Hello,

We make monitoring equipment for switchgear rooms and sell it from our catalogue to utilities, data centres and plant operators. Their staff still walk the aisles to read meters and check for hot spots and discharge. We want a rail-mounted inspection robot, with its track, that does these rounds day and night. We expect to sell 200 a year. It is a premium product: reliability matters more than the last saving, but the price must stay below that of a custom installation.

It should read meters and lamps, take thermal pictures, and watch air, oxygen, SF6 and smoke. It should listen for partial discharge, and press a probe on cabinet doors with no more than 10 N. Doors stand 200 to 240 mm from the track's centre line. The cameras must look all round, and from straight up to straight down. They must come down at least 1.3 m, within 20 seconds.

When drawn up, the robot may be 480 mm long, 400 mm wide and 850 mm high, without the track. Two fitters hang it, so it may weigh 28 kg at most. It should travel at 0.7 m/s or more, stop within 0.4 m, return to a door within 15 mm and take bends of 600 mm radius. Running into the end of the track at full speed must not damage it. People use the aisles, so anyone must be able to stop it by hand, and it must stop when it touches someone.

Our ceiling hangers stand 700 mm apart, each with two M8 bolts 38 mm apart across the track. The room gives 48 V DC and 250 W. The rating is IP45, from -20 to 55 °C.

We have our own machining, sheet-metal and assembly shops, and regular suppliers for castings, plastics, rubber, extrusions, springs, electronics, printing and surface treatment.

Please send us a proposal.

Kind regards,
Product manager, room monitoring

The designer's answer:

## What the aisle asks of a hanging robot

I budget 25 kg for the robot and 5 kg for a metre of track with its buffers, 30 kg together. Four cases size the structure:

- **Weight:** 25 × 9.81 = 245 N.
- **Probe on a door, cameras fully down:** the spring gives up to 8.4 N, 2.02 m below the rail's running face. That is 17 N m trying to roll the trolley off its wheels.
- **Track end at 0.8 m/s:** ½ × 25 × 0.8² = 8 J.
- **Bend of 600 mm radius:** with bogies 150 mm apart, each turns asin(75/600) = 7.2°.

## Main choices

| Question | Taken | Alternative | Why it loses |
|---|---|---|---|
| Power | contact line under the rail | battery | 60 W for 8 h is 480 Wh, about 3 kg. That uses up the 28 kg limit, and the robot must pause to charge. |
| Bends | two swivelling bogies | four wheels fixed to the trolley | Over 150 mm the rail bows 75²/1200 = 4.7 mm; the guide rollers have 0.25 mm of play a side. |
| Lowering | telescopic tubes on two ropes | ropes alone | 8.4 N against at most 85 N of hanging weight swings the box some 150 mm or more over 1.5 m. |
| Moving tubes | five | three | For 1.3 m each tube is 491 mm long, and the robot about 892 mm high. |

Four tubes would also fit. The fifth gives 1.5 m of stroke in a robot 757 mm high, at the price of one more joint with play.

## Staying on the rail

The rail is an I section. Wheels of 38 mm run on its lower flange, and guide rollers steer each bogie by the flange's edges. Weight alone holds the trolley upright only to 245/2 × 0.053 = 6.5 N m, which is too little for the probe's 17. So a sprung roller presses up under each wheel. The spring's 127 N acts at 44 mm from the pivot and the roller at 37 mm, which gives 151 N. The wheels now stay down to (245 + 604)/2 × 0.053 = 22 N m, and to 19 N m after 2 mm of wear.

The probe case raises one wheel's load to about 370 N. The wheels are overhung: at the bearing's shoulder the 10 mm axle sees 370 × 0.0355 = 13 N m, or about 134 MPa. Hence 42CrMo4 axles and double-row bearings. Fatigue at the sharp shoulder is still to be worked out. Steel hooks stand 1 mm clear of the flange as a back-up. They would drag after 1 mm of wear, so the tyres must be changed by then; the figures for 2 mm are a margin. The hooks are needed if the probe's switch fails: its rod then pushes with up to 17 N, and 17 × 2.02 = 34 N m lifts the wheels on one side.

## Driving and stopping

The geared servo gives 2 N m at 430 rpm. A 1:1 belt and 1:1 gears take this to both wheels of one bogie: 2/0.019 = 105 N at up to 0.86 m/s. I rate it at 100 N and 0.8 m/s. At 100 N the robot stops in 25 × 0.8²/(2 × 100) = 80 mm.

The centre of mass hangs about 0.25 m under the rail, so braking can take 100 × 0.25/0.15 = 167 N off the driven wheels. They then need a friction coefficient of 0.39 when new and 0.52 when worn. With the column out the shift is far larger, so the robot only creeps.

A flag before each end slows the drive. If that fails, two buffers of cellular polyurethane take 4 J each. A measuring wheel counts distance, and tags on the contact line correct it.

## Lowering 1.5 m without a pendulum

One fixed and five moving tubes step from 90 to 45 mm. Each joint has 0.12 mm of play over a 42 mm guide band. Summed over the stages that is 0.12/42 × 302 × 15 = 13 mm of sway each way. Before the tyres give, the probe still reaches 274 - 8 - 13 = 253 mm from the track's centre line.

About 85 N hangs on the drum at a radius of 34.5 mm: 2.9 N m, against the worm gearmotor's 8.6 N m. Each 2 mm rope breaks at 2.2 kN, so either holds the load alone. Over the stroke the drum turns 6.9 times. On a plain drum the ropes would wander 21 mm and foul the column's 48 mm opening. The drum therefore screws itself along its shaft by one groove a turn. Sprung dancers feel a slack rope and stop the winch on an obstacle.

## Probe and cameras

A push rod limited to 17 N moves the probe 120 mm. The spring behind its tip gives 5 to 8.4 N over 8 mm, and a switch stops the rod just before the tip bottoms.

Pan and tilt each use a 0.09 N m stepper and a 40:1 worm. At 40% efficiency that is 1.4 N m, rated at 1. Tilt needs about 15 N × 20 mm = 0.3 N m; pan turns about a vertical axis and has only friction and inertia to overcome. The worms hold position without brakes.

## Materials and processes at 200 a year

| Pieces | Material | Process and what it asks |
|---|---|---|
| Rail | 6063-T6 | extruded; the slot for the contact line costs no machining |
| Bogie bases, uprights, cheeks, edge beams | 6061-T6 | milled in two set-ups, edge holes in jigs |
| Chassis plates, counter arms | 6061-T6 | laser-cut flat, then drilled |
| Drum, hubs, rope anchor | 6061-T6 | turned |
| Moving tubes, guide bands | 6063-T6, phenolic laminate | tubes fine-turned outside; bands bonded in, so the raw bores need no machining |
| Sensor box, side plates, end covers | 5052-H32 | laser-cut, bent (the side plates stay flat), powder coated |
| Cross shaft, tilt shaft, swivel pins, worms | stainless 303 | turned |
| Gears; worm wheels, drum nut | C45; phosphor bronze | hobbed; hobbed, milled |
| Tyres | TPU | moulded on the hubs |
| Side covers | ABS | vacuum formed, with 3° of draft |
| Camera pods | A356 | investment cast; they carry off the cameras' heat |
| Head shell | ASA | moulded, with a slide for each side opening |
| Head cap, bezels, rope guard | PA12 | sintered, no tooling |

Motors, drives, sensors, bearings, cable reel and buffers are bought.

## Wiring and stopping by hand

A flat cable from a spring reel runs down inside the tubes, and a slip ring passes power and data to the head. Stop button and touch edges form one normally closed loop. When it opens, both drives lose their enable signal and their 48 V, and the brakes fall in.

Not everyone can reach the robot's button, so stop buttons for the aisle must come with the track; they aren't in the model yet. They are to be fixed at hand height, one within 5 m of anybody in the aisle, and to cut the track's 48 V, which drops the same brakes.

The trolley's touch edges lie on beams that hold them 25 mm proud of the side covers. Glued flat to the end covers, they would stand only 1 mm proud and leave the side covers' ends bare. They are 350 mm wide. In a bend the trolley's middle runs √(600² - 75²) = 595.3 mm from the bend's centre, so their corners swing out to √((595.3 + 175)² + 237²) - 600 = 206 mm from the track's centre line. The side covers' rounded ends reach √((595.3 + 176.4)² + 205²) + 3.5 - 600 = 202 mm. Both would strike a door that stands at 200 mm beside the start or end of a bend.

## Assembly and service

Winch and bogies go on the main plate first, then the lower plate, the side plates with their electronics, and the column. The covers follow, then the sensor box with the head already fixed under it, and the robot is run on from the rail's open end. The belt slips off sideways with the bogie left whole. The sensor box's lid slides up the column, so the box is serviced where it hangs. New ropes are fed in from below.

## Check against the brief

| Target | Verdict |
|---|---|
| 480 × 400 × 850 mm | met: 474 × 362 × 757, about 785 high with the cameras tilted |
| 28 kg | about 25 kg by estimate; to be weighed |
| 0.7 m/s | met: 0.8, column shut |
| Stop within 0.4 m | 80 mm worked out, which leaves 0.32/0.8 = 0.4 s for the brake to fall in; grip of worn tyres to be tested |
| Return within 15 mm | to be tested; fully down, 13 mm of sway leaves 2 mm for the drive, so the guide bands may need less play |
| 600 mm bends | swivels allow 8° against 7.2°; running to be tested; missed where a door stands nearer than 206 mm beside a bend's start or end: the trolley's touch edges strike it, and below 202 mm the side covers too; edges 325 mm wide would reach √((595.3 + 162.5)² + 237²) - 600 = 194 mm, and the covers' ends must be cut back with them |
| End impact | buffers take 8 J, but a drive still pushing at its peak of 150 N adds 150 × 0.029 = 4.4 J, so they must take 12.4 J; their 570 N shifts 570 × 0.25/0.15 = 950 N between bogies that 424 N each holds down: hooks and axles to be worked out for it; to be tested |
| Lower 1.3 m in 20 s | met: 1.5 m in 15 s |
| Doors at 200 to 240 mm, 10 N | reach not shown: 253 mm leaves 13 mm, which 13/2020 × 53 = 0.34 mm of tyre give across the wheels uses up; to be worked out, with a longer push rod if they give more; 10 N missed: 8.4 N if the rod stops within 1 mm of its switch, otherwise up to 17 N; the rod needs a slip clutch set below 10 N, with a softer tip spring if friction leaves it no room; to be tested |
| All-round view, up to down | all round and down met: 360° of pan, 90° down; straight up missed: the head tilts 90° up, but above about 30° the sensor box blocks the view. Question to the buyer: is that enough, or should a fixed camera on the trolley look up past the track? |
| 48 V, 250 W | about 175 W while travelling, but the drives' peak limits allow 2 × 4.2 × 48 = 403 W: they need a joint limit; to be measured |
| IP45, -20 to 55 °C | to be tested |
| Hangers | met: 9 mm holes, 38 apart, 700 pitch |
| Stop by hand | missed as drawn, without the aisle's buttons: the robot's own, on the sensor box's aisle side, hangs 0.5 m below the rail when drawn up, where not everyone can reach it; those at hand height are to cut the track's 48 V, so that the brakes fall in, at the cost of wiring in the room |
| Stop on touch | missed for the sensor box and head, which have no touch edges and rely on rangers and the slack-rope switches: both need edges in the stop loop, underneath too, and the head's must pass the slip ring; the trolley's edges span the side covers' ends but for the last 6 mm on each side, and are to be tested |
| Meters, heat, gases, smoke, discharge | sensors for all are drawn; their readings are to be tested |
| Day and night | life of tyres, ropes and flat cable not shown; to be worked out from the buyer's rounds a day |
| Price | not costed: needs suppliers' quotes, and the buyer's price for a custom installation |

Weak spots, all still open:

- The touch edges are only 17 mm deep, and a stop from 0.8 m/s takes 80 mm, so the rangers must slow the robot first, to √(2 × 100 × 0.017/25) = 0.37 m/s at most; to be tested.
- The bay between the side covers is open, and its units rely on their own seals: motors and reel must be ordered to IP45.
- The zoom camera may reach about 68 °C in a 55 °C room; this estimate needs a test, and the pod needs fins if the camera's maker allows less.
- The head shell's mould is a large outlay for 200 a year, to be priced against sintering.

Open points, not yet drawn in the model that follows:

- Release waits for the aisle's stop buttons, stronger buffers, the probe's clutch, the touch edges of box and head, and the trolley's narrower touch edges and cut-back side covers.
- It also waits for the buyer's answer on the view upward, and for the camera on the trolley unless the buyer accepts the miss.

design.py (build123d, millimetres) builds the pieces and their assembly, and ends with product, the parts list, where each made piece names the folder of its shop programs. Its other words: bodies: what moves as one, the first standing still; joins: how the copies of a body hold; joints: a tree, each at 0 in the pose drawn; stops: copies that meet at the end of a range; couples: gears, screws, belts and cables; followers: pushed along until they touch; springs: their two ends; cables: drawn only; order: each copy with the way it comes from, and how far; show: about six seconds of the product at work; stands: false if it is held, hung or bolted down; mounted: what a wall, door or bench holds; yearly: how many are made in a year; spec: the ratings, loads, sizes and flows of such a product; drives: what moves each axis; tools: tool points with their payload. Part 1 of 6:

FILE: design.py
"""Rail-hung switchgear inspection robot: trolley on two bogies, rope-lifted telescopic column, sensor box with a
discharge probe, and a pan-tilt camera head. X runs along the rail, Y across it; the head's lowest point is z = 0."""

import math
from contextlib import contextmanager

from build123d import *


# ---- Rail: about a metre of the track that the robot hangs from
RUN_Z = 703  # running face of the lower flange
RAIL_START, RAIL_LENGTH, RAIL_NOSE, RAIL_LEAD_IN = -182, 1070, 60, 8  # the entry end is cut back at this angle and chamfered underneath
RAIL_W, RAIL_FLANGE, RAIL_WEB, RAIL_H, RAIL_TOP_W, RAIL_TOP_T = 69.5, 9.5, 8, 80, 60, 6
RAIL_EDGE, RAIL_FEATHER, RAIL_FILLET = 0.8, 1, 3  # radii of the extrusion's outer corners and of the top flange's nose, and the fillets at the web
RAIL_HANGERS, HANGER_HOLE = (270, 970), 9  # from the entry end
RAIL_CHAMFER = 0.5  # at the holes in the flanges' outer faces; the counter rollers cross those of the buffers as the robot is run on
LINE_T, LINE_W, LINE_GAUGE, LINE_STRIP = 5, 28, 20, 4  # contact line under the flange, 3.5 of creepage to its screw
LINE_SLOT, LINE_PLAY = (8, 1.8, 13, 4), 0.3  # neck, lips, width and depth of the T-slot that carries the line all along
LINE_FIX = RAIL_LENGTH / 2  # one screw fixes the line here, and it grows toward both ends
TAG, TAGS_X = (30, 10, 0.8), (0, 600)  # position tags between the strips
TRAVEL = (-5, 700)
STOP_L, STOP_PAD, STOP_FACE, STOP_W, STOP_H, STOP_Y = 16, 48, 2, 26, 24, 20.5  # a buffer on each side of the web: steel block, soft pad, steel face
FLAG, FLAG_Z, FLAG_PITCH, FLAG_OVER = (130, 16, 8), 730, 100, 9  # marks an end zone on the web for the travel switch

# ---- Bogies; their own heights count from the underside of the base
BOGIE_X, BOGIE_Z, SWIVEL = 75, 635, 8
BOGIE_L, BOGIE_GAP, BASE_T, BASE_WAIST, BASE_FORK = 72, 120, 18, 60, 18
WHEEL_D, WHEEL_W, WHEEL_Y, HUB_D, HUB_RECESS, TREAD_GAP = 38, 19, 17, 28, 3, 2
AXLE_Z = RUN_Z + WHEEL_D / 2 - BOGIE_Z
AXLE_D, COLLAR_D, CROSS_D = 10, 13.6, 12
GEAR_M, GEAR_TEETH, GEAR_W, GEAR_BOSS = 1, 48, 9, 1
CROSS_Z = AXLE_Z - GEAR_M * GEAR_TEETH
WALL_T, SEAT_LIP, SEAT_SPARE = 16, 2, 0.5  # the wall of an upright that holds the bearings; the cross shaft's find their own depth in it before their bond sets
# Under each wheel a roller on a sprung arm presses up on the flange with 150 N, and follows 2 mm of wear with 118 N
COUNTER_D, COUNTER_W, COUNTER_CORE, COUNTER_COLLAR, COUNTER_X = 28, 12, 13, 0.5, -21
COUNTER_Z = RUN_Z - RAIL_FLANGE - COUNTER_D / 2 - BOGIE_Z
ARM_Y, ARM_T, ARM_X, ARM_Z, ARM_BOSS, ARM_SWING = 29, 8, 16, 28, 9, (-1.5, 3)  # inner face, thickness, pivot, and the radius round the pivot
ARM_TAIL, ARM_TAIL_GAP, ARM_SADDLE = 17, 0.9, 1.5  # off the rail the tail stops on the base; the saddle passes so far under the cross shaft
ARM_ROD, ARM_ROD_PLAY, ARM_ROD_IN, ARM_BUSH, ARM_BUSH_PRESS, ARM_END_PLAY = 8, 0.05, 6, 12, 0.04, 0.2
COUNTER_SPRING, COUNTER_SPRING_X, SPRING_POCKET = (1.8, 12, 24), -28, (12.6, 14)  # wire, outside, length under 127 N
KEEPER_Z = AXLE_Z - 19.5  # a washer screw that laps an idle axle's bearing
DRIVE_UPRIGHT_T, DRIVE_UPRIGHT_H, IDLE_UPRIGHT_H, GEAR_COVER_T = 30, 115, 106.5, 2
GEAR_ROOM = (62, 13, 112.5, 16)  # width, floor, roof, corner radius
COVER_SCREWS = [(x, z) for x in (-31.5, 31.5) for z in (15, 110.5)]
UPRIGHT_SCREW_X, UPRIGHT_SCREW_Z, UPRIGHT_GRIP, DOWEL_X, DOWEL_Z = 25, 7, 10, 31, 13.5
ROLLER_D, ROLLER_H, ROLLER_X, ROLLER_Y, ROLLER_Z = 20, 20, 25, 45, 65  # a pair before and a pair behind the wheels steer a bogie
FORK_W, FORK_ARM, FORK_GAP, FORK_BACK, FORK_CHAMFER = 14, 7, 21, 4.5, 4
FORK_SCREW_Z, FORK_SCREW_SINK = (ROLLER_Z - 14, ROLLER_Z + 14), 6
HOOK_T, HOOK_TIP_Y, HOOK_THROAT_Y, HOOK_JAW = 6, 24, 43, 13
HOOK_GAP, HOOK_SCREW_Z = 1, (30, 63)  # over and under the rail's flange
PAD_D, PAD_AT, PAD_GAP, PAD_SPIGOT = 14, (54, 92), 0.2, 6  # bearers under the base's four corners
BRACE_T, BRACE_W, BRACE_H, BRACE_NOTCH = 4, 140, 96, [(57, 96), (57, 55), (10, 23)]
BRACE_ON_UPRIGHT, BRACE_ON_BASE = [(65, 91), (65, 42)], [(42, 14), (13, 14)]
KEY, KEY_L, PULLEY_KEY_L, KEY_DEPTH, KEY_RISE = 3, 8, 25, 1.8, 1.4  # DIN 6885 A for a 10 mm shaft
PIVOT_D, PIVOT_STUD, PIVOT_PITCH, PIVOT_HEAD, PIVOT_FOOT, PIVOT_NUT = 15, 12, 1.75, 21, (32, 2.5), (18, 10.8, 14.4)
BELT_PITCH, BELT_TEETH, BELT_W, PULLEY_TEETH = 5, 60, 9, 24  # HTD 5M; it runs outside the far upright, where it can be slipped off
PULLEY_OD, PULLEY_HUB, PULLEY_HUB_L, PULLEY_FACE, PULLEY_FLANGE, PULLEY_RIM = 37.06, 21, 8, 11, 1, 42
PULLEY_Y = BOGIE_GAP / 2 + WALL_T + GEAR_BOSS + GEAR_W
BELT_C = (BELT_TEETH - PULLEY_TEETH) * BELT_PITCH / 2
MOTOR_Z, MOTOR_Y, HANGER_T, HANGER_W, HANGER_FOOT, HANGER_SCREW_X = CROSS_Z - BELT_C, 76, 8, 44, 15, 13
SERVO_SQ, SERVO_L, PLANET_D, PLANET_L, PLANET_PILOT, PLANET_PCD, BELT_TAKE_UP = 40, 105, 42, 45, 25, 35, 1
COLLECTOR_SCREWS = [(28, -7), (28, 7)]  # a key reaches them between the counter rollers
FLAT = 0.5  # depth of the flats that set screws bear on

# ---- Chassis
SIDE_Y, SIDE_T, SIDE_INSET, MID_Z = 116, 2, 4.3, 605  # inner face of the side plates, their edge within the covers' rim; middle of the side covers
PLATE_T, MAIN_Z, MAIN_L, LOWER_Z, LOWER_L = 8, 624, 260, 535, 116  # undersides and lengths
MAIN_EDGE_X, LOWER_EDGE_X = (-121, 0, 121), (-40, 40)
BELT_NOTCH = (76, 55)  # its width, and from which y; hanger and belt swing in it
DECK_CABLE_D, DECK_CABLE_HOLES = 12, [(77, -50), (-8, -103)]
MAST_Y, MAST_T, MAST_W, MAST_H, MAST_FOOT = -62, 2, 40, 107, 26  # carries odometer, tag reader and travel switch
MAST_SCREWS = [(-14, -77), (2, -77)]
ODOMETER_D, ODOMETER_X, ODOMETER_Y = 32, 8, -25
ODOMETER_SCREWS, READER_SCREWS, READER = [(-14, 703), (-14, 717)], [(-12, 675), (12, 675)], (36, 14, 70)  # the reader reaches under the tags
TRAVEL_SWITCH_X, TRAVEL_SWITCH_L, TRAVEL_SWITCH_GAP = -11, 60, 1.5
SHEET = 1.5  # end covers, lids and belly
END_X, DECK_Z, END_H, DECK_L = 196, 643, 115, 109
DECK_NOTCH = [(76, 0), (68, 72), (68, 108)]
TAB_L, TAB_H, TAB_SCREW, TAB_SLOT = 43, 18, (112, 653.5), 12
END_FLANGE, END_FLANGE_Z, END_SCREW = 22, (538, 620), (183, 580)
LID_Y, LID_W, LID_Z, LID_EAR, LID_LIP = 90, 33, 556, 5, 10
LID_H = {-1: 78, 1: 70}
LID_SCREW_Z = {side: LID_Z + high - LID_EAR for side, high in LID_H.items()}
END_EYE_Z, END_EYE_D, END_PIN_HOLES = 598, 21, [(0, 578), (-71, 636), (71, 631), (-109, 636), (109, 631)]
EDGE_W, EDGE_Z, EDGE_H, EDGE_T, EDGE_FOOT, EDGE_LEAD_Y = 350, 530, 23, 17, 9, 60  # touch edge
BEAM_FEET, BEAM_OUT, BEAM_T, BEAM_SCREWS_Y = (54, 107), 18, 6, (74, 98)  # holds a touch edge out before the side covers' ends
EDGE_X = END_X + BEAM_OUT + BEAM_T
BELLY_Z, BELLY_X, BELLY_TOP, BELLY_FLANGE, BELLY_OPENING = 473.5, 171, (198, 527), 15, 98
BELLY_POSTS = [(x, y) for x in (-46, 46) for y in (-100, 100)]
BELLY_EYE_Z, BELLY_EYE_D, BELLY_EYE_GAP, RANGER_THREAD = 498, 24, 1.5, 18
AERIAL_X, AERIAL_PITCH, AERIAL_D, AERIAL_L, STRIP = -160, 65.5, 9.5, 53.5, (20, 200, 6)

# ---- Side covers; depths count outward from the rim
WIDTH, COVER_DEPTH, FASCIA_T, FASCIA_TAPE = 362, 69.5, 1, 0.1
RIM_Y = WIDTH / 2 - FASCIA_T - FASCIA_TAPE - COVER_DEPTH
COVER_L, COVER_H, COVER_BAND, COVER_TOP_L, COVER_CORNER = 424, 302, 160, 357, 30
COVER_SLOPE, COVER_CREASE, COVER_EDGE, COVER_WALL = 20, 8, 3.5, 2.05
COVER_DRAFT, COVER_THINNING = 3, 0.92  # of the formed sheet's steep sides
LAND_L, LAND_H, LAND_RAMP = 296, 1.2, 4  # the raised middle of a cover's top and bottom
GASKET_W, GASKET_T = 6, 3  # foam tape inside the rim, which the side plate's edge squeezes by a third
FASCIA_L, FASCIA_TOP_L, FASCIA_H = 390, 338, 270
FASCIA_NOTCH, PANEL_X, PANEL_H = (14, 48, 34), -60, 120
LIGHT_W, LIGHT_H, LIGHT_SHORT, LIGHT_HOLES = 13.5, 93, 68, (-24, -12, 0, 12, 24)
GRILLE_X, GRILLE_PITCH, GRILLE_ROW, GRILLE_D = -124, 8, 8.5, 4.5
GRILLE = [(GRILLE_X + (k - (n - 1) / 2) * GRILLE_PITCH, row * GRILLE_ROW) for row, n in ((-1, 8), (0, 10), (1, 8)) for k in range(n)]
POST_D, POST_INSERT, LONG_POSTS, SHORT_POSTS = 14, (5, 8), [(-163, 98), (163, 98)], [(x, z) for z in (137, -137) for x in (-120, 120)]
# what hangs on the side plates, under the covers: side, middle (x, z), size, screw pitch
UNITS = {"Travel drive": (-1, (-70, 500), (85, 55, 24), 70), "Lift drive": (-1, (70, 500), (85, 55, 24), 70),
         "Computer": (1, (-60, 584), (120, 74, 36), 100), "Radio router": (1, (87, 584), (90, 70, 24), 70),
         "Converter 24 V": (1, (-60, 495), (75, 55, 26), 60), "Converter 12 V": (1, (60, 495), (75, 55, 26), 60)}
# The side plates have no other openings, and each grommet closes on every one of its cables
GROMMET_D, GROMMETS = 25, [*[(side, x, 590) for side in (-1, 1) for x in (-148, 148)], (-1, -11, 590), (-1, -BOGIE_X, 544), (-1, 0, 515), (1, 5, 508)]
POWER_BOARD, POWER_HOLES, POWER_AT = (100, 66), (91, 57), (60, 584)
NODE_BOARD, NODE_HOLES, NODE_AT = (92, 46), (83, 36), (0, 672)
POWER_PLUGS = {"in": (41, 15), "24 V": (12, 26.5), "12 V": (-8, 26.5), "travel drive": (16, -26), "lift drive": (31, -26),
               "button": (-45, 19), "front edge": (-45, 10), "rear edge": (-45, 1), "reset": (-45, -8), "state": (-35, -28), "travel stop": (-24, -28), "lift stop": (-13, -28)}
NODE_PLUGS = {"bus 1": (-30, -19), "bus 2": (-16.5, -19), "stepper 1": (8, -19), "stepper 2": (30, -19), "bridge": (31, 19), **{k: (9.6 * k - 40, 19) for k in range(1, 7)}}
PCB_T, STANDOFF_L, SLEEVE_L, CABLE_BEND = 1.6, 8, 3, 3.2  # cables bend at so many diameters

# ---- Winch
WINCH_X, WINCH_Z, DRUM_D, DRUM_L, DRUM_Y, DRUM_PITCH = 25, 587, 70, 59, -18, 3
DRUM_GROOVE, DRUM_ROOT, DRUM_FLANKS, DRUM_HOLLOW = 1.5, 1.4, 40, (58, 37)  # the rope lies on floor and flanks, three quarters sunk
DRUM_SCREW, DRUM_SCREW_L, HEX_AF = 24, 37, 12
DRUM_CHAMFER = 1.6  # at both ends, to under the groove's floor, so that its ridge runs out blunt
ROPE_D, ROPE_Y, ROPE_TURNS = 2, (-15, 12), 8.5  # 7 x 19 stainless, 2.2 kN each; 1.6 of the turns never leave the drum
ROPE_CIRCLE = DRUM_D - 2 * DRUM_GROOVE + ROPE_D
ROPE_X, ROPE_STOP, KEYHOLE = WINCH_X - ROPE_CIRCLE / 2, 4.5, (5.2, 2.6, 5)  # the keyhole's eye, slot and length
GUARD_BORE, GUARD_T, GUARD_Y, GUARD_EAR, GUARD_SCREWS = 72.6, 2.5, (-20, 40), (10, 4), [(-19, 30), (69, 30), (69, -16)]
# A dancer on each rope: its spring pushes the roller with 2 N, and a taut rope, bent by 7 degrees, holds it back on its stop with 3.5 N at the least.
# Under 16 N of pull it swings forward, and at 11 N it has left its switch.
DANCER_X, DANCER_Z, DANCER_REACH, DANCER_HUB, DANCER_W, DANCER_SWING = -24, 585, (12, -31), 5.5, 16.6, 7  # pivot; from there to the roller
DANCER_ROLLER, DANCER_PIVOT, DANCER_PIN, DANCER_TARGET, DANCER_PLAY = (10, 9, 13, 1), (5, 50), (3, 16), (6, 8), 0.3  # the roller's barrel and flanges
DANCER_SPRING, DANCER_SPRING_Z, DANCER_POCKET, DANCER_WALL = (0.6, 7, 13), -15, (7.6, 3), (5.5, 3)  # wire, outside, length under 4.1 N; the wall's distance and thickness
SLACK_SWITCH_L, ROPE_SLOT = 25, 7
LINK_W, LINK_T, LINK_Z = 13, 1.5, 545.75  # the flat cable to the sensor box, and its height under the drum
REEL_X, REEL_Y, REEL_Z, REEL_D, REEL_W, REEL_NOSE, REEL_SCREWS = 104, -12, 578, 72, 40, 24, [(120, -4), (120, 16)]
SHEAVE_X, SHEAVE_PIN = 11, (5, 30)
SHEAVE_Z, LINK_X = LINK_Z - (ROLLER_D + LINK_T) / 2, SHEAVE_X - (ROLLER_D + LINK_T) / 2
BRACKET_Y, BRACKET_T, BRACKET_W, BRACKET_DROP, BRACKET_SCREW_X = (-79, 42), 10, 56, 28, 9
NUT_Y, NUT_T, NUT_W = -54, 12, 36
WORM_BOX, WORM_BOX_PCD, WORM_BOX_OFFSET, WINCH_KEY_L = (70, 45, 35, 43), 50, 23, 20

# ---- Column
STROKE, STAGES, TUBE_D, TUBE_STEP, TUBE_WALL = 1500, 5, 90, 9, 2  # the inner tubes are fine-turned outside, all bores stay as drawn
OVERRUN = 10  # from the top switch to the metal stop
STAGE_TRAVEL, TOP_BAND, FOOT_BAND = (STROKE + OVERRUN) / STAGES, 12, 42
# Play on the diameter: of a foot band on its turned tube (13 mm of sway each way at full stroke), of its bond in the raw bore, and of a top band there
BAND_RUN, BAND_BOND, BAND_FREE = 0.12, 0.4, 1
BAND_PIN, BAND_PIN_PRESS, BAND_PIN_HEAD, BAND_PIN_STEP, BAND_PIN_Z = 5.1, 0.08, 8.1, 1.9, 10
TUBE_L = STAGE_TRAVEL + TOP_BAND + FOOT_BAND
COLUMN_KEY, COLUMN_KEY_IN, KEYWAY = (5, 3, 32), 0.8, (5.1, 1.1)  # DIN 6885-3, in a milled keyway: half a degree of twist each way over the five stages
FLANGE_D, FLANGE_T, FLANGE_SPIGOT, FLANGE_BORE, FLANGE_PILOT, FLANGE_PCD = 124, 5, 9.5, 48, 54, 110
FLANGE_SCREW_Z, FLANGE_SCREWS = 5, [22.5 + 45 * k for k in range(8)]  # under the flange; angles round the tube
TOP_SWITCH_Z, TOP_SWITCH_GAP, TOP_SWITCH_L, TOP_SWITCH_HOLE = 508, 2.7, 40, 13  # through the tubes' walls it reads a magnet in the innermost one, which the ropes drive
MAGNET, MAGNET_HOLE, MAGNET_REACH = (8, 5), 8.1, 17  # diameter and length; the switch trips when the magnet is so far under its axis
SWITCH_BRACKET, SWITCH_BRACKET_X, SWITCH_BRACKET_SCREWS = (40, 34, 2), (-66, -49), [(-55, -14), (-55, 14)]  # width, drop, thickness
CLIP_REACH = 12.5
CARRIER_W, CARRIER_T, CARRIER_SCREW, CABLE_GROOVE, CARRIER_SLOT = 93, 8, 41, (15, 6), (2.5, 9, 20)  # the slot's x, width and length
LEAD_D, LEAD_Z, FLAT_Z = 3, 1.6, 4.6  # the head's lead and the flat cable lie in the groove, so high over the box's floor
DRAIN_D, DRAINS = 5.5, [(-36, 0), (36, 0)]  # let water out of the well round the column
ANCHOR_H, ANCHOR_SCREW_Z, ANCHOR_SCREWS, ANCHOR_BOLTS, ANCHOR_SLOT = 20, 14, (60, 180, 300), [(-16, 0), (11, -12.5), (11, 12.5)], (5.5, 17)
ROPE_STUDS, STUD, HITCH_POCKET = [(-10, -9.5), (-10, 9.5)], (4.4, 26, 18), (10.6, 14)  # a stud's sleeve, thread length and sleeve length
HITCH_SPRING, HITCH_NUT_H, HITCH_WASHER = (1, 8, 8.2), 5, (9, 4.3, 0.8)  # wire, outside, length under 42 N
SUNK = 0.2  # countersunk heads lie so far under a tube's skin

# ---- Sensor box
BOX_Z, BOX_H, BOX_L, BOX_W, BOX_T = 144, 109, 320, 246, 2
BOX_FLOOR_L, BOX_TOP_L, BOX_KNEE, BOX_SHOULDER = 286, 284, 64, 98
BOX_SEAM = 0.5  # the gap between an end wall and a side wall
BOX_OPENING, BOX_FLANGE, BOX_LID_SCREWS = 94, 18, [(x, y) for x in (-130, 0, 130) for y in (-110, 110)]
LID_BEND, LID_GAP, LID_TAPE, WELL_TAPE, END_RETURN = 6, 2, (10, 3), 6, 20  # standoffs hold the lid off its seats, and its foam is squeezed by a third
SEALANT = (9, 5, 0.2)  # width and thickness of the bead in each corner, and how far it is struck off under the skin
TUBE_Z = BOX_Z + BOX_T + CARRIER_T
MAGNET_Z = TOP_SWITCH_Z - MAGNET_REACH - TUBE_Z  # over the innermost tube's foot
WELL_W, WELL_H = 100, BOX_H - 2 * BOX_T - LID_GAP
SENSOR_Z = 38.5  # over the box's underside: probe, transducer plate and sounder
PROBE_X, PROBE_D, PROBE_OUT, PROBE_STROKE, PROBE_GIVE, PROBE_WALL = 107, 38, 31.5, 120, 8, 2
GUIDE_D, GUIDE_OUT, GUIDE_FLANGE, GUIDE_THREAD, GUIDE_IN = 46, 16, 52, 45, 42
PROBE_TUBE_L, CUP_HEAD, CUP_L, CUP_BORE, TIP_D, TEV_L = 176, 16, 41, 26, 13, 18
PROBE_PIN, PLUG_AT, PLUG_L = 9.5, 26, 14  # behind the tube's mouth
PROBE_SPRING, SPRING_COILS, SPRING_PILOT = (0.8, 10, 42), 11, 20  # wire, outside, free length
CUP_PIN, PLUG_HOLE_X, LEAD_SLEEVE, CONTACT_SWITCH_L, ROD_STUD = (3, 5), 10, 4.5, 40, 9
ROD_D, ACTUATOR_D, ACTUATOR_L, ACTUATOR_SCREW_Z = 10, 24, 181, (-7, 7)
PD_X, PD_PLATE, PD_CORNER, PD_SCREW, PD_PIN, PD_DISC, PD_DISCS = 14, (104, 67), (18, 11), 39, 48, 18, [(13, 13), (-13, -13)]
SOUNDER_X, SOUNDER_T, PUCK_D, PUCK_PCD, MIC_X = -105, 12, 60, 52, -53
UHF_AT, UHF_T, JUNCTION_X, JUNCTION, JUNCTION_PITCH = (96, -66), 8, 76, (36, 20, 14), 26  # the antenna lies under the floor, outside the metal
BUTTON_X, BUTTON_Z, BUTTON_THREAD, BUTTON_TRAVEL, BUTTON_DEEP = -50, 50, 22, 5, 47  # emergency stop on the aisle side
EYES_Z, EYES = 81, (50, 25, 3)
DOME_Y, DOME_D, DOME_UP, VENT_Y = 77, 40, 33, 24  # on the sloped face, DOME_UP along its slope
AIR_SCREWS = [(y, s) for y in (-101, -21) for s in (9.5, 58)]
AIR_CASE, AIR_PORT, AIR_PORT_X, AIR_PORT_PITCH = (88, 56, 18), (18, 7), -132, 44  # its fan draws room air through one slot in the floor and blows it out of the other
GAS_AT, GAS_D, GAS_THREAD, VENT_CAP_H = [(-88, 78), (-88, 22)], 41, 37, 9
DOWN_RANGER_AT, PD_UNIT_AT, PD_UNIT, PD_UNIT_PITCH, BOX_BOARD_AT = (126, 105), (10, -77), (90, 46, 24), 70, (4, 84)

# ---- Head
HEAD_W, HEAD_D, HEAD_Y, HEAD_CORNER, HEAD_WALL = 122, 126, -18, 7, 2.8
HEAD_Z, HEAD_BAND, HEAD_STEP, HEAD_SHOULDER, HEAD_TOP, HEAD_INSET = 22, 28, 0.7, 91, 102, 13
CAP_Z, CAP_INSET, CAP_FLAT, CAP_CORNER = 6, 14, 41, 16
CAP_COVE = 10  # the inside corners under the cap's lip, which keep its wall even
TILT_Z, SHAFT_D, SHAFT_BORE, TILT_END = 53, 20, 12.6, 57
HEAD_FLANGE, HEAD_FLANGE_SCREWS = (124, 96, 6), [(-56, CLIP_REACH), (56, CLIP_REACH)]
POST_HEAD, POST_HEAD_T, POST_PCD, SEAL = 52, 7, 38, (24, 35, 5)
NECK_D, NECK_Z, NECK_H, NECK_PCD, PAN_BEARINGS = 54, 99, 31, 44, (97, 115)
NECK_RING, NECK_RING_Z, NECK_GAP, POST_SEAL_L = (52, 1.5), 2, 0.4, 6  # an O-ring seals the shell's roof, and a plug the post's bore
NECK_LEAD_IN, HEAD_COVE = (1.2, 20, 0.3), 2.5  # length, angle and edge radius of the O-ring's lead-in (ISO 3601-2); the shell's inside corners
HEAD_PLATE_T, HEAD_PLATE_Y = 6, (-30, 28)
CHEEK_X, CHEEK_T, CHEEK_W, CHEEK_Z, CHEEK_SCREW_Y = 46.5, 10, 44, 26, (-15, 0, 15)
PIN_D, PIN_L, CHEEK_PIN_Y, CHEEK_PIN_Z = 3, 14, 7.5, (42, 78)  # dowels fix the worms' centre distances
TILT_PIN_X, TILT_PIN_R, TILT_STOP_R, TILT_STOP = -33, 7, 19.3, 95  # a pin in the tilt shaft meets two in a cheek, at this angle
ETHERNET_AT, ETHERNET_CASE, ETHERNET_PITCH = (-23, 45), (26, 26, 10), 18
WORM_M, WORM_TEETH, WORM_PD, WORM_ROOT = 1, 40, 12, 0.67
WORM_C = (WORM_M * WORM_TEETH + WORM_PD) / 2
WORM_HELIX = round(math.degrees(math.atan(WORM_M / WORM_PD)), 1)
WORM_L, WORM_NECK, WORM_HUB_L, WHEEL_FACE, WHEEL_HUB = 16, 5, 8.5, 8, 32
WORM_CHAMFER = 2.5 * WORM_M  # at both ends, to under the root, so that the thread runs out blunt
PAN_WHEEL_Z, TILT_WHEEL_X, MOTOR_PLATE_T, MOTOR_PLATE_LIP = 77, 27, 8, 0.8
HOME_SWITCH_L, HOME_FLAG, SWITCH_GAP = 25, 8, 0.5  # a worm wheel's set screw stands proud, as the flag for its home switch
NEMA_SQ, NEMA_L, NEMA_PITCH, NEMA_PILOT, NEMA_SHAFT = 28, 40, 23, 22, (5, 24)  # NEMA 11
POD_X, POD_W, POD_REAR, POD_JOINT, POD_FRONT, POD_WALL = 67, 67, -69, 30, 49, 3
POD_FLOOR, POD_EAVE, POD_RIDGE, POD_RIDGE_W = -39.5, 32, 40.5, 14  # about the tilt axis
POD_HUB_D, POD_HUB_L, POD_HUB_PCD, POD_PILOT, HUB_SCREW_X, HUB_SCREW_SINK, HUB_FLAT = 40, 18.5, 30, 24, 53, 4.5, 5
V_RING, MEMBRANE_T = (5, 5.5, 7), 0.2  # VA-40: section, body, fitted width
STRIPE, TONGUE_END, VENT_END, STRIPE_DEPTH = (-12, 7), (-22, -13), -66, 1.2
POD_LIP, POD_SCREW_X, POD_SCREW_Z = 10, (14, POD_W - 14), 22
BEZEL_BOSS, BEZEL_PILOT = (7.5, 7.7), (2.3, 10.2)  # diameter and length; the pilot counts from the pod's skin, and leaves a floor of 1.5
MOULD_DRAFT = 0.6  # on the head's shell and the pods
SHELF_Z, LAMP_Z, LAMP_D, CAMERA_FRONT, CAMERA_SCREW_Y = -17, -28.5, 13, 44.5, (-9, 9)
SEAT_L, SEAT_TOP, SHELF_T, SHELF_END, SEAT_BORE, SEAT_GROOVE = 38, 20, 6, 46, 14, 6  # a camera's seat
CAMERAS = {"zoom": (42, 46, 78, 32), "thermal": (36, 36, 58, 22)}  # width, height, length, lens
LENS_Z = {kind: SHELF_Z + high / 2 for kind, (_, high, _, _) in CAMERAS.items()}
SEAT_T = (POD_W - CAMERAS["zoom"][0]) / 2 - POD_WALL

# ---- Standard parts
PITCH = {2.5: 0.45, 3: 0.5, 4: 0.7, 5: 0.8, 6: 1, 8: 1.25, 10: 1.5}
CLEAR = {2.5: 2.9, 3: 3.4, 4: 4.5, 5: 5.5, 6: 6.6}
SINK = {d: 2.24 * d for d in CLEAR}
CAP_HEAD = {2.5: 4.5, 3: 5.5, 4: 7, 5: 8.5, 6: 10}
HEX_KEY = {2.5: 2, 3: 2.5, 4: 3, 5: 4, 6: 5}
BEARINGS = {"6800": (10, 19, 5), "6900": (10, 22, 6), "6804": (20, 32, 7), "3200": (10, 30, 14), "3202": (15, 35, 15.9)}
BOND_GAP, BONDED = 0.04, ("6800", "6900", "3200")  # these outer rings lie in retaining compound, so that the balls keep their play in the cold
SEATS = {size: (round(outside + (BOND_GAP if size in BONDED else -0.01), 2), width) for size, (_, outside, width) in BEARINGS.items()}  # the others M7, a light press
CLINCH_HOLE = 4.2
CIRCLIPS = {20: (19, 1.3, 2.6, 4)}  # DIN 471 by shaft: groove, its width, the ring's width, lug
BELT_BACK, BELT_LAND, BELT_TOOTH = 1.17, 0.57, [(0.58, 1.94), (1.07, 1.61), (1.44, 0.97), (1.8, 0)]  # HTD 5M
PULLEY_GROOVE = (2.16, 3.25, 3.05, 1.48)  # depth, mouth, floor, corner radius
END_WASHER, ROLLER_SLEEVE, SLIP_RING = (13, 1), 8, (12.5, 18, 24)

LEAD_IN = 0.4
X, Y, Z = Vector(1, 0, 0), Vector(0, 1, 0), Vector(0, 0, 1)
UP = (Align.CENTER, Align.CENTER, Align.MIN)
CUT = Mode.SUBTRACT
SIDES = (-1, 1)


# ======== Features that many pieces use ========

def frame(point, way, x=None):
    """A place whose z points along way."""
    return Plane(Vector(point), x_dir=x, z_dir=way).location


def ring(diameter, count, start=0):
    return [(diameter / 2 * math.cos(a), diameter / 2 * math.sin(a)) for a in (math.radians(start + 360 * k / count) for k in range(count))]


def corners(size):
    return [(i * size[0] / 2, j * size[1] / 2) for i in SIDES for j in SIDES]


def block(xs, ys, zs, mode=Mode.ADD):
    with Locations(tuple((a + b) / 2 for a, b in (xs, ys, zs))):
        Box(*(abs(b - a) for a, b in (xs, ys, zs)), mode=mode)


def pins(points, way, d, length, mode=Mode.ADD):
    with Locations(*[frame(p, way) for p in points]):
        Cylinder(d / 2, length, align=UP, mode=mode)


def holes(points, way, d, depth, sink=None, counterbore=None):
    """Holes from the points along way; sink is a countersink's diameter, counterbore a (diameter, depth). A bearing's seat gets a lead-in."""
    pins(points, way, d, depth, CUT)
    if counterbore:
        pins(points, way, *counterbore, CUT)
        d, sink = counterbore[0], counterbore[0] + 2 * LEAD_IN if counterbore[0] > 20 and counterbore[1] > 2 else None
    if sink:
        with Locations(*[frame(p, way) for p in points]):
            Cone(sink / 2, d / 2, (sink - d) / 2, align=UP, mode=CUT)


def pointed_holes(points, way, d, depth):
    """Blind holes that end in the drill's point."""
    holes(points, way, d, depth)
    with Locations(*[frame(Vector(p) + way * depth, way) for p in points]):
        Cone(d / 2, 0, 0.3 * d, align=UP, mode=CUT)


def outline(points, plane=Plane.XY):
    """A closed sketch through (u, v) or (u, v, corner radius)."""
    with BuildSketch() as shape:
        Polygon(*[p[:2] for p in points], align=None)
        for p in points:
            if len(p) > 2 and p[2]:
                fillet(shape.vertices().sort_by_distance((p[0], p[1], 0))[0], p[2])
    face = shape.faces()[0]
    return plane * (face if face.normal_at().Z > 0 else -face)


def mirrored(half):
    """The points of one half, then their images in u = 0."""
    return [*half, *[(-p[0], *p[1:]) for p in half[::-1] if p[0]]]


def inset(points, by):
    """A closed anticlockwise outline moved inward, its corner radii with it."""
    moved = []
    for a, p, b in zip([points[-1], *points], points, [*points[1:], points[0]]):
        n, m = (Z.cross(Vector(*v[:2]) - Vector(*u[:2])).normalized() for u, v in ((a, p), (p, b)))
        q = Vector(*p[:2]) + (n + m) * (by / (1 + n.dot(m)))
        moved.append((q.X, q.Y, max(p[2] - by, 0) if len(p) > 2 else 0))
    return moved


def bent(points, t, plane, radius=None):
    """Section of a sheet whose one face runs through the points, with the metal to its left."""
    path, near, far, radius = [Vector(*p) for p in points], [], [], radius or t
    for k, p in enumerate(path):
        n, m = (Z.cross(path[i + 1] - path[i]).normalized() for i in (max(k - 1, 0), min(k, len(path) - 2)))
        q, turn = p + (n + m) * (t / (1 + n.dot(m))), n.cross(m).Z
        radii = (0, 0) if abs(turn) < 1e-6 else (radius + t, radius) if turn > 0 else (radius, radius + t)
        near.append((p.X, p.Y, radii[0]))
        far.append((q.X, q.Y, radii[1]))
    return outline(near + far[::-1], plane)


def turned(outside, inside=(), edge=0.4):
    """Half section of a round piece on z from (diameter, from, to) steps, its outer corners chamfered."""
    points = [(d / 2, z) for d, a, b in outside for z in (a, b)]
    points += [(d / 2, z) for d, a, b in inside[::-1] for z in (b, a)] or [(0, outside[-1][2]), (0, outside[0][1])]
    path, broken = [Vector(*p) for p in points], []
    for a, p, b in zip([path[-1], *path], path, [*path[1:], path[0]]):
        if edge and p.X and (p - a).cross(b - p).Z > 0 and min((p - a).length, (b - p).length) > 2.2 * edge:
            broken += [p + (a - p).normalized() * edge, p + (b - p).normalized() * edge]
        else:
            broken.append(p)
    return outline([(p.X, p.Y) for p in broken], Plane.XZ)


def groove(d, z0, z1, reach=6):
    revolve(outline([(d / 2, z0), (d / 2 + reach, z0), (d / 2 + reach, z1), (d / 2, z1)], Plane.XZ), Axis.Z, mode=CUT)


def circlip_groove(shaft, z, way):
    """From z onward, toward +z or -z."""
    d, wide, *_ = CIRCLIPS[shaft]
    groove(d, *sorted((z, z + way * wide)))


def bore_chamfers(d, z0, z1):
    """Half sections of the lead-ins at both ends of a bore."""
    return [outline([(d / 2, z), (d / 2 + LEAD_IN, z), (d / 2, z + way * LEAD_IN)], Plane.XZ) for z, way in ((z0, 1), (z1, -1))]


def end_chamfers(d, z0, z1, size):
    """Half sections of the chamfers at both ends of a round step."""
    return [outline([(d / 2, z), (d / 2 - size, z), (d / 2, z + way * size)], Plane.XZ) for z, way in ((z0, 1), (z1, -1))]


def slots(plane, points, long, wide, depth, turn=0):
    """Cuts round-ended slots from the plane along its normal."""
    with BuildSketch(plane) as shape:
        with Locations(*points):
            SlotOverall(long, wide, rotation=turn)
    extrude(shape.sketch, depth, mode=CUT)


def keyway(z0, z1):
    """Round-ended seat for a parallel key, on the +x side of a 10 mm shaft along z."""
    with BuildSketch(Plane.YZ.offset(AXLE_D / 2 - KEY_DEPTH)) as slot:
        with Locations((0, (z0 + z1) / 2)):
            SlotOverall(abs(z1 - z0), KEY, rotation=90)
    extrude(slot.sketch, KEY, mode=CUT)


def hub_keyway(z0, z1):
    block((0, AXLE_D / 2 + KEY_RISE), (-KEY / 2, KEY / 2), (z0, z1), CUT)


def teeth(module, count, backlash):
    """Involute spur teeth of 20 degrees, one of them on +x."""
    pitch, angle = module * count / 2, math.radians(20)
    base, tip, root = pitch * math.cos(angle), pitch + module, pitch - 1.25 * module
    roll = lambda r: math.tan(a := math.acos(min(base / r, 1))) - a
    half = lambda r: (math.pi * module / 2 - backlash) / (2 * pitch) + roll(pitch) - roll(r)
    spot = lambda r, a: (r * math.cos(a), r * math.sin(a))
    edges, step = [], 2 * math.pi / count
    for a in (k * step for k in range(count)):
        edges += [Edge.make_three_point_arc(*[spot(r, a - half(r)) for r in (root, pitch, tip)]),
                  Edge.make_line(spot(tip, a - half(tip)), spot(tip, a + half(tip))),
                  Edge.make_three_point_arc(*[spot(r, a + half(r)) for r in (tip, pitch, root)]),
                  Edge.make_line(spot(root, a + half(root)), spot(root, a + step - half(root)))]
    return Face(Wire(edges))


def helical_groove(outer, depth, root, angle, lead, turns):
    """Cuts a right-hand groove that passes +x at z = 0, for each of the turns."""
    top = root / 2 + (depth + 0.2) * math.tan(math.radians(angle / 2))
    section = outline([(outer / 2 - depth, -root / 2), (outer / 2 + 0.2, -top), (outer / 2 + 0.2, top), (outer / 2 - depth, root / 2)], Plane.XZ)
    turn = Solid.sweep(section, Wire([Edge.make_helix(lead, lead, outer / 2)]), is_frenet=True)
    for k in turns:
        add(Pos(0, 0, k * lead) * turn, mode=CUT)


# ======== Rail ========

def rail_section():
    """Half of the I section about the running face: (y, z)."""
    web, top, (neck, lip, wide, deep) = RAIL_WEB / 2, RAIL_H - RAIL_FLANGE, LINE_SLOT
    slot = [(y, z - RAIL_FLANGE) for y, z in ((wide / 2, deep), (wide / 2, lip), (neck / 2, lip), (neck / 2, 0))]
    return [*slot, (RAIL_W / 2, -RAIL_FLANGE, RAIL_EDGE), (RAIL_W / 2, 0, RAIL_EDGE), (web + RAIL_FILLET, 0), (web, RAIL_FILLET), (web, top - RAIL_TOP_T - RAIL_FILLET),
            (web + RAIL_FILLET, top - RAIL_TOP_T), (RAIL_TOP_W / 2, top - RAIL_TOP_T, RAIL_EDGE), (RAIL_TOP_W / 2, top, RAIL_EDGE)]


STOP_REACH = STOP_L / 2 + STOP_PAD + STOP_FACE
STOP_X = {-1: -BOGIE_X - WHEEL_D / 2 + TRAVEL[0] - STOP_REACH, 1: BOGIE_X + BOGIE_L / 2 + HOOK_T + TRAVEL[1] + STOP_REACH}
STOP_SCREWS = [(x, s * STOP_Y) for x in STOP_X.values() for s in SIDES]
FLAGS_X = [TRAVEL_SWITCH_X + at + end * (FLAG_OVER - FLAG[0] / 2) for end, at in zip(SIDES, TRAVEL)]
FLAG_SCREWS = [x + s * FLAG_PITCH / 2 for x in FLAGS_X for s in SIDES]


def make_rail():
    nose, under = RAIL_H * math.tan(math.radians(RAIL_NOSE)), RAIL_H - RAIL_FLANGE - RAIL_TOP_T
    feather, wedge = (nose * (1 - RAIL_TOP_T / RAIL_H), under), [(nose, under), (nose, under + RAIL_TOP_T)]
    with BuildPart() as rail:
        extrude(outline(mirrored(rail_section()), Plane.YZ), RAIL_LENGTH)
        extrude(outline([(0, -RAIL_FLANGE), (nose, RAIL_H - RAIL_FLANGE), (0, RAIL_H - RAIL_FLANGE)], Plane.XZ), RAIL_W, both=True, mode=CUT)
        extrude(outline([(0, -RAIL_FLANGE), (RAIL_LEAD_IN, -RAIL_FLANGE), (0, RAIL_LEAD_IN - RAIL_FLANGE)], Plane.XZ), RAIL_W, both=True, mode=CUT)
        for s in SIDES:  # the top flange's feather edge is rounded back
            beside = Plane.XZ.offset(s * (RAIL_WEB / 2 + RAIL_FILLET))
            extrude(outline([feather, *wedge], beside) - outline([(*feather, RAIL_FEATHER), *wedge], beside), s * RAIL_TOP_W / 2, mode=CUT)
        holes([(x - RAIL_START, y, -RAIL_FLANGE) for x, y in STOP_SCREWS], Z, CLEAR[6], RAIL_FLANGE, sink=CLEAR[6] + 2 * RAIL_CHAMFER)
        holes([(x - RAIL_START, RAIL_WEB / 2, FLAG_Z - RUN_Z) for x in FLAG_SCREWS], -Y, CLEAR[5], RAIL_WEB)
        holes([(LINE_FIX, 0, LINE_SLOT[3] - RAIL_FLANGE)], Z, 4, 10)
        holes([(x, s * 19, RAIL_H - RAIL_FLANGE) for x in RAIL_HANGERS for s in SIDES], -Z, HANGER_HOLE, RAIL_TOP_T, sink=HANGER_HOLE + 2 * RAIL_CHAMFER)  # for the ceiling hangers' M8 bolts
    return rail.part


def make_limit_flag():
    """It is longer than the robot needs to stop from full speed."""
    with BuildPart() as flag:
        with BuildSketch():
            RectangleRounded(*FLAG[:2], 2)
        extrude(amount=FLAG[2])
        holes([(s * FLAG_PITCH / 2, 0, 0) for s in SIDES], Z, 5, FLAG[2])
    return flag.part


# ======== Bogies ========

SPRING_FLOOR = BASE_T - SPRING_POCKET[1]
SPRING_SEAT = SPRING_FLOOR + COUNTER_SPRING[2] + END_WASHER[1]
SPRING_SPOTS = [(COUNTER_SPRING_X, s * (ARM_Y + ARM_T / 2)) for s in SIDES]


def make_bogie_base():
    """Its -x end, with the counter rollers' springs, looks away from the other bogie."""
    half, end, waist = BOGIE_L / 2, BOGIE_GAP / 2, BASE_WAIST / 2
    with BuildPart() as base:
        extrude(outline(mirrored([(half - BASE_FORK, -waist, 5.5), (half - BASE_FORK, -end), (half, -end), (half, end), (half - BASE_FORK, end), (half - BASE_FORK, waist, 5.5)])), BASE_T)
        holes([(0, 0, BASE_T)], -Z, 30, BASE_T, counterbore=SEATS["3202"])
        holes([(x, y, BASE_T) for x, y in SPRING_SPOTS], -Z, 3.5, BASE_T, counterbore=SPRING_POCKET)  # each pocket has a drain
        holes([(-x, y, BASE_T) for x, y in COLLECTOR_SCREWS], -Z, 4, 11)
        holes([(-half, s * y, z) for y, z in BRACE_ON_BASE for s in SIDES], X, 3, 8)
        for side in SIDES:
            holes([(s * UPRIGHT_SCREW_X, side * end, UPRIGHT_SCREW_Z) for s in SIDES], -side * Y, 5, 13)
            pointed_holes([(s * DOWEL_X, side * end, DOWEL_Z) for s in SIDES], -side * Y, 4, 7)
    return base.part


def upright_holes(thickness):
    """Bearing seat, and the holes for base, fork, hook and the arms' rod. An upright's inner face is y = 0."""
    holes([(0, WALL_T, AXLE_Z)], -Y, 19, WALL_T, counterbore=SEATS["3200"])
    holes([(s * UPRIGHT_SCREW_X, thickness, UPRIGHT_SCREW_Z) for s in SIDES], -Y, CLEAR[5], thickness, counterbore=(9.5, thickness - UPRIGHT_GRIP))
    holes([(s * ROLLER_X, WALL_T, z) for s in SIDES for z in FORK_SCREW_Z], -Y, CLEAR[4], WALL_T, counterbore=(7.5, FORK_SCREW_SINK))
    for s in SIDES:
        holes([(s * BOGIE_L / 2, WALL_T / 2, z) for z in HOOK_SCREW_Z], -s * X, 5, 13)
    holes([(s * ARM_X, 0, ARM_Z) for s in SIDES], Y, ARM_ROD, ARM_ROD_IN)  # one for each hand
    holes([(DOWEL_X, 0, DOWEL_Z)], Y, 4, 7)
    with BuildSketch(Plane.XZ) as slot:  # for the second dowel
        with Locations((-DOWEL_X, DOWEL_Z)):
            SlotOverall(5, 4)
    extrude(slot.sketch, -7, mode=CUT)


def make_drive_upright():
    width, floor, roof, corner = GEAR_ROOM
    with BuildPart() as upright:
        block((-BOGIE_L / 2, BOGIE_L / 2), (0, DRIVE_UPRIGHT_T), (0, DRIVE_UPRIGHT_H))
        with BuildSketch(Plane.XZ.offset(-WALL_T)):
            with Locations((0, (floor + roof) / 2)):
                RectangleRounded(width, roof - floor, corner)
        extrude(amount=WALL_T - DRIVE_UPRIGHT_T, mode=CUT)
        upright_holes(DRIVE_UPRIGHT_T)
        holes([(0, WALL_T, CROSS_Z)], -Y, 19, WALL_T, counterbore=(SEATS["6900"][0], SEATS["6900"][1] + SEAT_SPARE))
        holes([(x, DRIVE_UPRIGHT_T, z) for x, z in COVER_SCREWS], -Y, 3, 8)
        holes([(s * HANGER_SCREW_X, WALL_T / 2, 0) for s in SIDES], Z, 5, 15)
        for s in SIDES:
            holes([(s * BOGIE_L / 2, y - BOGIE_GAP / 2, z) for y, z in BRACE_ON_UPRIGHT], -s * X, 3, 8)
    return upright.part


def make_idle_upright():
    with BuildPart() as upright:
        extrude(outline(mirrored([(BOGIE_L / 2, 0), (BOGIE_L / 2, IDLE_UPRIGHT_H, 3)]), Plane.XZ), -WALL_T)
        upright_holes(WALL_T)
        holes([(s * 24, WALL_T, 95) for s in SIDES], -Y, 4, WALL_T)  # spare threads for brushes and clips
        holes([(0, WALL_T, KEEPER_Z)], -Y, 4, 11)
        pointed_holes([(0, WALL_T / 2, IDLE_UPRIGHT_H)], -Z, 2.8, 2)
        for s in SIDES:
            holes([(s * BOGIE_L / 2, WALL_T / 2, 101)], -s * X, 3, 7)
    return upright.part


def make_gear_cover(belt=False):
    with BuildPart() as cover:
        extrude(outline(mirrored([(BOGIE_L / 2, 0, 1), (BOGIE_L / 2, DRIVE_UPRIGHT_H, 1)])), GEAR_COVER_T)
        holes([(x, z, 0) for x, z in COVER_SCREWS], Z, CLEAR[3], GEAR_COVER_T)
        if belt:
            holes([(0, CROSS_Z, 0)], Z, PULLEY_HUB + 1, GEAR_COVER_T)
    return cover.part


def make_far_gear_cover():
    return make_gear_cover(belt=True)


def make_brace():
    with BuildPart() as brace:
        extrude(outline(mirrored([(BRACE_W / 2, 0, 2), (BRACE_W / 2, BRACE_H, 2), *[(y, z, 2) for y, z in BRACE_NOTCH]])), BRACE_T)
        holes([(s * y, z, 0) for y, z in BRACE_ON_UPRIGHT + BRACE_ON_BASE for s in SIDES], Z, CLEAR[3], BRACE_T)
    return brace.part


# Axles run along z from the wheel's inner face; each end stops short, so that its screw clamps the hub.
END_SHORT = 0.3
AXLE_SEAT = BOGIE_GAP / 2 + SEAT_LIP - WHEEL_Y
GEAR_SEAT = BOGIE_GAP / 2 + WALL_T - WHEEL_Y
GEAR_END = GEAR_SEAT + GEAR_BOSS + GEAR_W - END_SHORT
WHEEL_KEY, GEAR_KEY = (HUB_RECESS + WHEEL_W) / 2, GEAR_SEAT + 4.7


def make_axle(driven=True):
    start, end = HUB_RECESS + END_SHORT, GEAR_END if driven else GEAR_SEAT - END_SHORT
    with BuildPart() as axle:
        revolve(turned([(AXLE_D, start, WHEEL_W), (COLLAR_D, WHEEL_W, AXLE_SEAT), (AXLE_D, AXLE_SEAT, end)], edge=0.3), Axis.Z)
        holes([(0, 0, start)], Z, 4, 11)
        holes([(0, 0, end)], -Z, 4, 11)
        keyway(WHEEL_KEY - KEY_L / 2, WHEEL_KEY + KEY_L / 2)
        if driven:
            keyway(GEAR_KEY - KEY_L / 2, end + KEY)
    return axle.part


def make_drive_axle():
    return make_axle(True)


def make_idle_axle():
    return make_axle(False)


CROSS_SHOULDER, CROSS_END = BOGIE_GAP / 2 + WALL_T - BEARINGS["6900"][2], WHEEL_Y + GEAR_END
PULLEY_END = PULLEY_Y + PULLEY_HUB_L + PULLEY_FACE
CROSS_ENDS = {-1: -CROSS_END, 1: PULLEY_END - END_SHORT}


def make_cross_shaft():
    """It drives both wheels, and carries the belt's pulley on its +z end."""
    with BuildPart() as shaft:
        revolve(turned([(AXLE_D, CROSS_ENDS[-1], -CROSS_SHOULDER), (CROSS_D, -CROSS_SHOULDER, CROSS_SHOULDER), (AXLE_D, CROSS_SHOULDER, CROSS_ENDS[1])], edge=0.3), Axis.Z)
        for s, end in CROSS_ENDS.items():
            holes([(0, 0, end)], -s * Z, 4, 11)
            keyway(s * (WHEEL_Y + GEAR_KEY - KEY_L / 2), end + s * KEY)
    return shaft.part

def make_counter_arm():
    """Its x and y are the bogie's x and z. It passes under the cross shaft."""
    foot, top, saddle = BASE_T + ARM_TAIL_GAP, ARM_Z + ARM_BOSS, CROSS_Z - CROSS_D / 2 - ARM_SADDLE
    tail, boss, nose, heel = ARM_X + ARM_TAIL, 7, COUNTER_SPRING_X - END_WASHER[0] / 2, COUNTER_SPRING_X + END_WASHER[0] / 2 + 0.5
    with BuildPart() as arm:
        extrude(outline([(tail, foot), (tail, foot + 6, 2), (ARM_X + 5, top, 6), (ARM_X - 6, top, 4), (5, saddle, 4), (-8, saddle, 4), (COUNTER_X + boss, top, 4),
                         (COUNTER_X + boss, COUNTER_Z + boss, 6), (COUNTER_X - 6, COUNTER_Z + boss, 6), (nose, COUNTER_Z - 3, 4), (nose, SPRING_SEAT, 1),
                         (heel, SPRING_SEAT, 1), (heel + 8, foot + 2, 4), (ARM_X - 6, foot)]), ARM_T)
        holes([(ARM_X, ARM_Z, 0)], Z, ARM_BUSH, ARM_T)
        holes([(COUNTER_X, COUNTER_Z, 0)], Z, 6, ARM_T)
        holes([(COUNTER_SPRING_X, SPRING_SEAT, ARM_T / 2)], Y, 4, 10)
    return arm.part


ARM_BUSH_L = BOGIE_GAP / 2 - ARM_END_PLAY - ARM_Y


def make_arm_bush():
    """Pressed into an arm."""
    with BuildPart() as bush:
        revolve(turned([(ARM_BUSH + ARM_BUSH_PRESS, 0, ARM_T), (ARM_BUSH + 1, ARM_T, ARM_BUSH_L)], edge=0.3), Axis.Z)
        holes([(0, 0, 0)], Z, ARM_ROD, ARM_BUSH_L)
    return bush.part


def make_arm_rod():
    """Both arms of a bogie swing on it, and its ends lie in the uprights."""
    d, collar, end = ARM_ROD - ARM_ROD_PLAY, ARM_Y - ARM_END_PLAY, BOGIE_GAP / 2 + ARM_ROD_IN - 0.5
    with BuildPart() as rod:
        revolve(turned([(d, -end, -collar), (ARM_BUSH, -collar, collar), (d, collar, end)]), Axis.Z)
    return rod.part


def make_wheel_hub():
    with BuildPart() as hub:
        revolve(turned([(HUB_D, 0, WHEEL_W)], [(17, 0, HUB_RECESS), (AXLE_D, HUB_RECESS, WHEEL_W)]), Axis.Z)
        hub_keyway(HUB_RECESS, WHEEL_W)
    return hub.part


def make_tyre():
    """Twin polyurethane tread, moulded on the hub."""
    hub, top, middle, gap = HUB_D / 2, WHEEL_D / 2, WHEEL_W / 2, TREAD_GAP / 2
    with BuildPart() as tyre:
        revolve(outline([(hub, 0.5), (top, 0.9, 1), (top, middle - gap - 0.2, 0.8), (top - 3, middle - gap + 0.2), (top - 3, middle + gap - 0.2),
                         (top, middle + gap + 0.2, 0.8), (top, WHEEL_W - 0.9, 1), (hub, WHEEL_W - 0.5)], Plane.XZ), Axis.Z)
    return tyre.part


def gear_blank():
    top = GEAR_BOSS + GEAR_W
    return turned([(COLLAR_D, 0, GEAR_BOSS), (GEAR_M * (GEAR_TEETH + 2), GEAR_BOSS, top)], [(AXLE_D, 0, top)], edge=0) - bore_chamfers(AXLE_D, 0, top)


GEAR_BACKLASH = 0.08


def make_axle_gear():
    with BuildPart() as gear:
        extrude(Plane.XY.offset(GEAR_BOSS) * teeth(GEAR_M, GEAR_TEETH, GEAR_BACKLASH), GEAR_W)
        Cylinder(COLLAR_D / 2, GEAR_BOSS, align=UP)
        holes([(0, 0, 0)], Z, AXLE_D, GEAR_BOSS + GEAR_W)
        revolve(bore_chamfers(AXLE_D, 0, GEAR_BOSS + GEAR_W), Axis.Z, mode=CUT)
        hub_keyway(0, GEAR_BOSS + GEAR_W)
    return gear.part


def make_roller_fork():
    """About the roller's middle; its back is toward +y."""
    back, half = BOGIE_GAP / 2 - ROLLER_Y, FORK_GAP / 2 + FORK_ARM
    with BuildPart() as fork:
        extrude(outline(mirrored([(FORK_W / 2 - FORK_CHAMFER, -FORK_W / 2), (FORK_W / 2, FORK_CHAMFER - FORK_W / 2), (FORK_W / 2, back)])), half, both=True)
        block((-FORK_W, FORK_W), (-FORK_W, back - FORK_BACK), (-FORK_GAP / 2, FORK_GAP / 2), CUT)
        holes([(0, 0, half)], -Z, CLEAR[5], FORK_ARM, sink=SINK[5])
        holes([(0, 0, -half)], Z, 5, FORK_ARM)
        holes([(0, back, z - ROLLER_Z) for z in FORK_SCREW_Z], -Y, 4, 9)
    return fork.part


def make_safety_hook():
    """Reaches over and under the rail's flange, clear of it in work, and takes over from a broken or overloaded wheel or counter roller.
    Its x and y are the bogie's y and z."""
    under, over = RUN_Z - RAIL_FLANGE - HOOK_GAP - BOGIE_Z, RUN_Z + HOOK_GAP - BOGIE_Z
    face, foot = BOGIE_GAP / 2, HOOK_SCREW_Z[0] - WALL_T / 2
    with BuildPart() as hook:
        extrude(outline([(face, foot, 3), (face + WALL_T, foot, 3), (face + WALL_T, over + HOOK_JAW, 3), (HOOK_TIP_Y, over + HOOK_JAW, 3), (HOOK_TIP_Y, over, 1.5),
                         (HOOK_THROAT_Y, over, 3), (HOOK_THROAT_Y, under, 3), (HOOK_TIP_Y, under, 1.5), (HOOK_TIP_Y, under - HOOK_JAW, 3), (face, under - HOOK_JAW, 6)]), HOOK_T)
        holes([(face + WALL_T / 2, z, 0) for z in HOOK_SCREW_Z], Z, CLEAR[5], HOOK_T)
    return hook.part


SWIVEL_GAP = BOGIE_Z - MAIN_Z - PLATE_T
BOGIE_PADS = [(end * BOGIE_X + x, y) for end in SIDES for x, y in corners(PAD_AT)]


def make_swivel_pin():
    """Its nut draws the bearing and the spacer down on the main plate, which is z = 0."""
    top = SWIVEL_GAP + BASE_T
    with BuildPart() as pin:
        revolve(turned([(PIVOT_STUD, -PLATE_T - PIVOT_NUT[2] - 2, 0.5), (PIVOT_D, 0.5, top), (PIVOT_HEAD, top, top + 4)]), Axis.Z)
        block((-PIVOT_HEAD, PIVOT_HEAD), (-1, 1), (top + 2, top + 4), CUT)  # slot to hold it against its nut
    return pin.part


def make_swivel_spacer():
    """Its wide foot takes the bogie's pitch into the main plate."""
    (wide, thick), high = PIVOT_FOOT, SWIVEL_GAP + BASE_T - BEARINGS["3202"][2]
    with BuildPart() as spacer:
        revolve(turned([(wide, 0, thick), (PIVOT_HEAD, thick, high)], [(PIVOT_D + 0.2, 0, high)], edge=0), Axis.Z)
    return spacer.part


def make_bogie_pad():
    """Lies in the main plate under a bogie, and spares the swivel when the column is pushed or a buffer is struck."""
    with BuildPart() as pad:
        revolve(turned([(PAD_SPIGOT, -PAD_SPIGOT, 0), (PAD_D, 0, SWIVEL_GAP - PAD_GAP)]), Axis.Z)
    return pad.part


def make_motor_hanger():
    """About the motor's axis. Its foot is screwed under the far upright, and its slots take up the belt."""
    with BuildPart() as hanger:
        with BuildSketch():
            add(outline(mirrored([(HANGER_W / 2, -HANGER_W / 2, 6), (HANGER_W / 2, -MOTOR_Z)])))
            SlotCenterToCenter(2 * BELT_TAKE_UP, PLANET_PILOT + 0.2, rotation=90, mode=CUT)
            with Locations(*ring(PLANET_PCD, 4, 45)):
                SlotCenterToCenter(2 * BELT_TAKE_UP, CLEAR[4], rotation=90, mode=CUT)
        extrude(amount=HANGER_T)
        block((-HANGER_W / 2, HANGER_W / 2), (-MOTOR_Z - HANGER_T, -MOTOR_Z), (-HANGER_FOOT, 0))
        holes([(s * HANGER_SCREW_X, -MOTOR_Z, (BOGIE_GAP + WALL_T) / 2 - MOTOR_Y) for s in SIDES], -Y, CLEAR[5], HANGER_T)
    return hanger.part


# ======== Chassis ========

WINCH_SCREW_Y = (BRACKET_Y[0] - BRACKET_T / 2, NUT_Y + NUT_T / 2, BRACKET_Y[1] + BRACKET_T / 2)
WINCH_SCREWS = [(WINCH_X + s * BRACKET_SCREW_X, y) for y in WINCH_SCREW_Y for s in SIDES]


def edge_threads(xs):
    for side in SIDES:
        holes([(x, side * SIDE_Y, PLATE_T / 2) for x in xs], -side * Y, 4, 11)
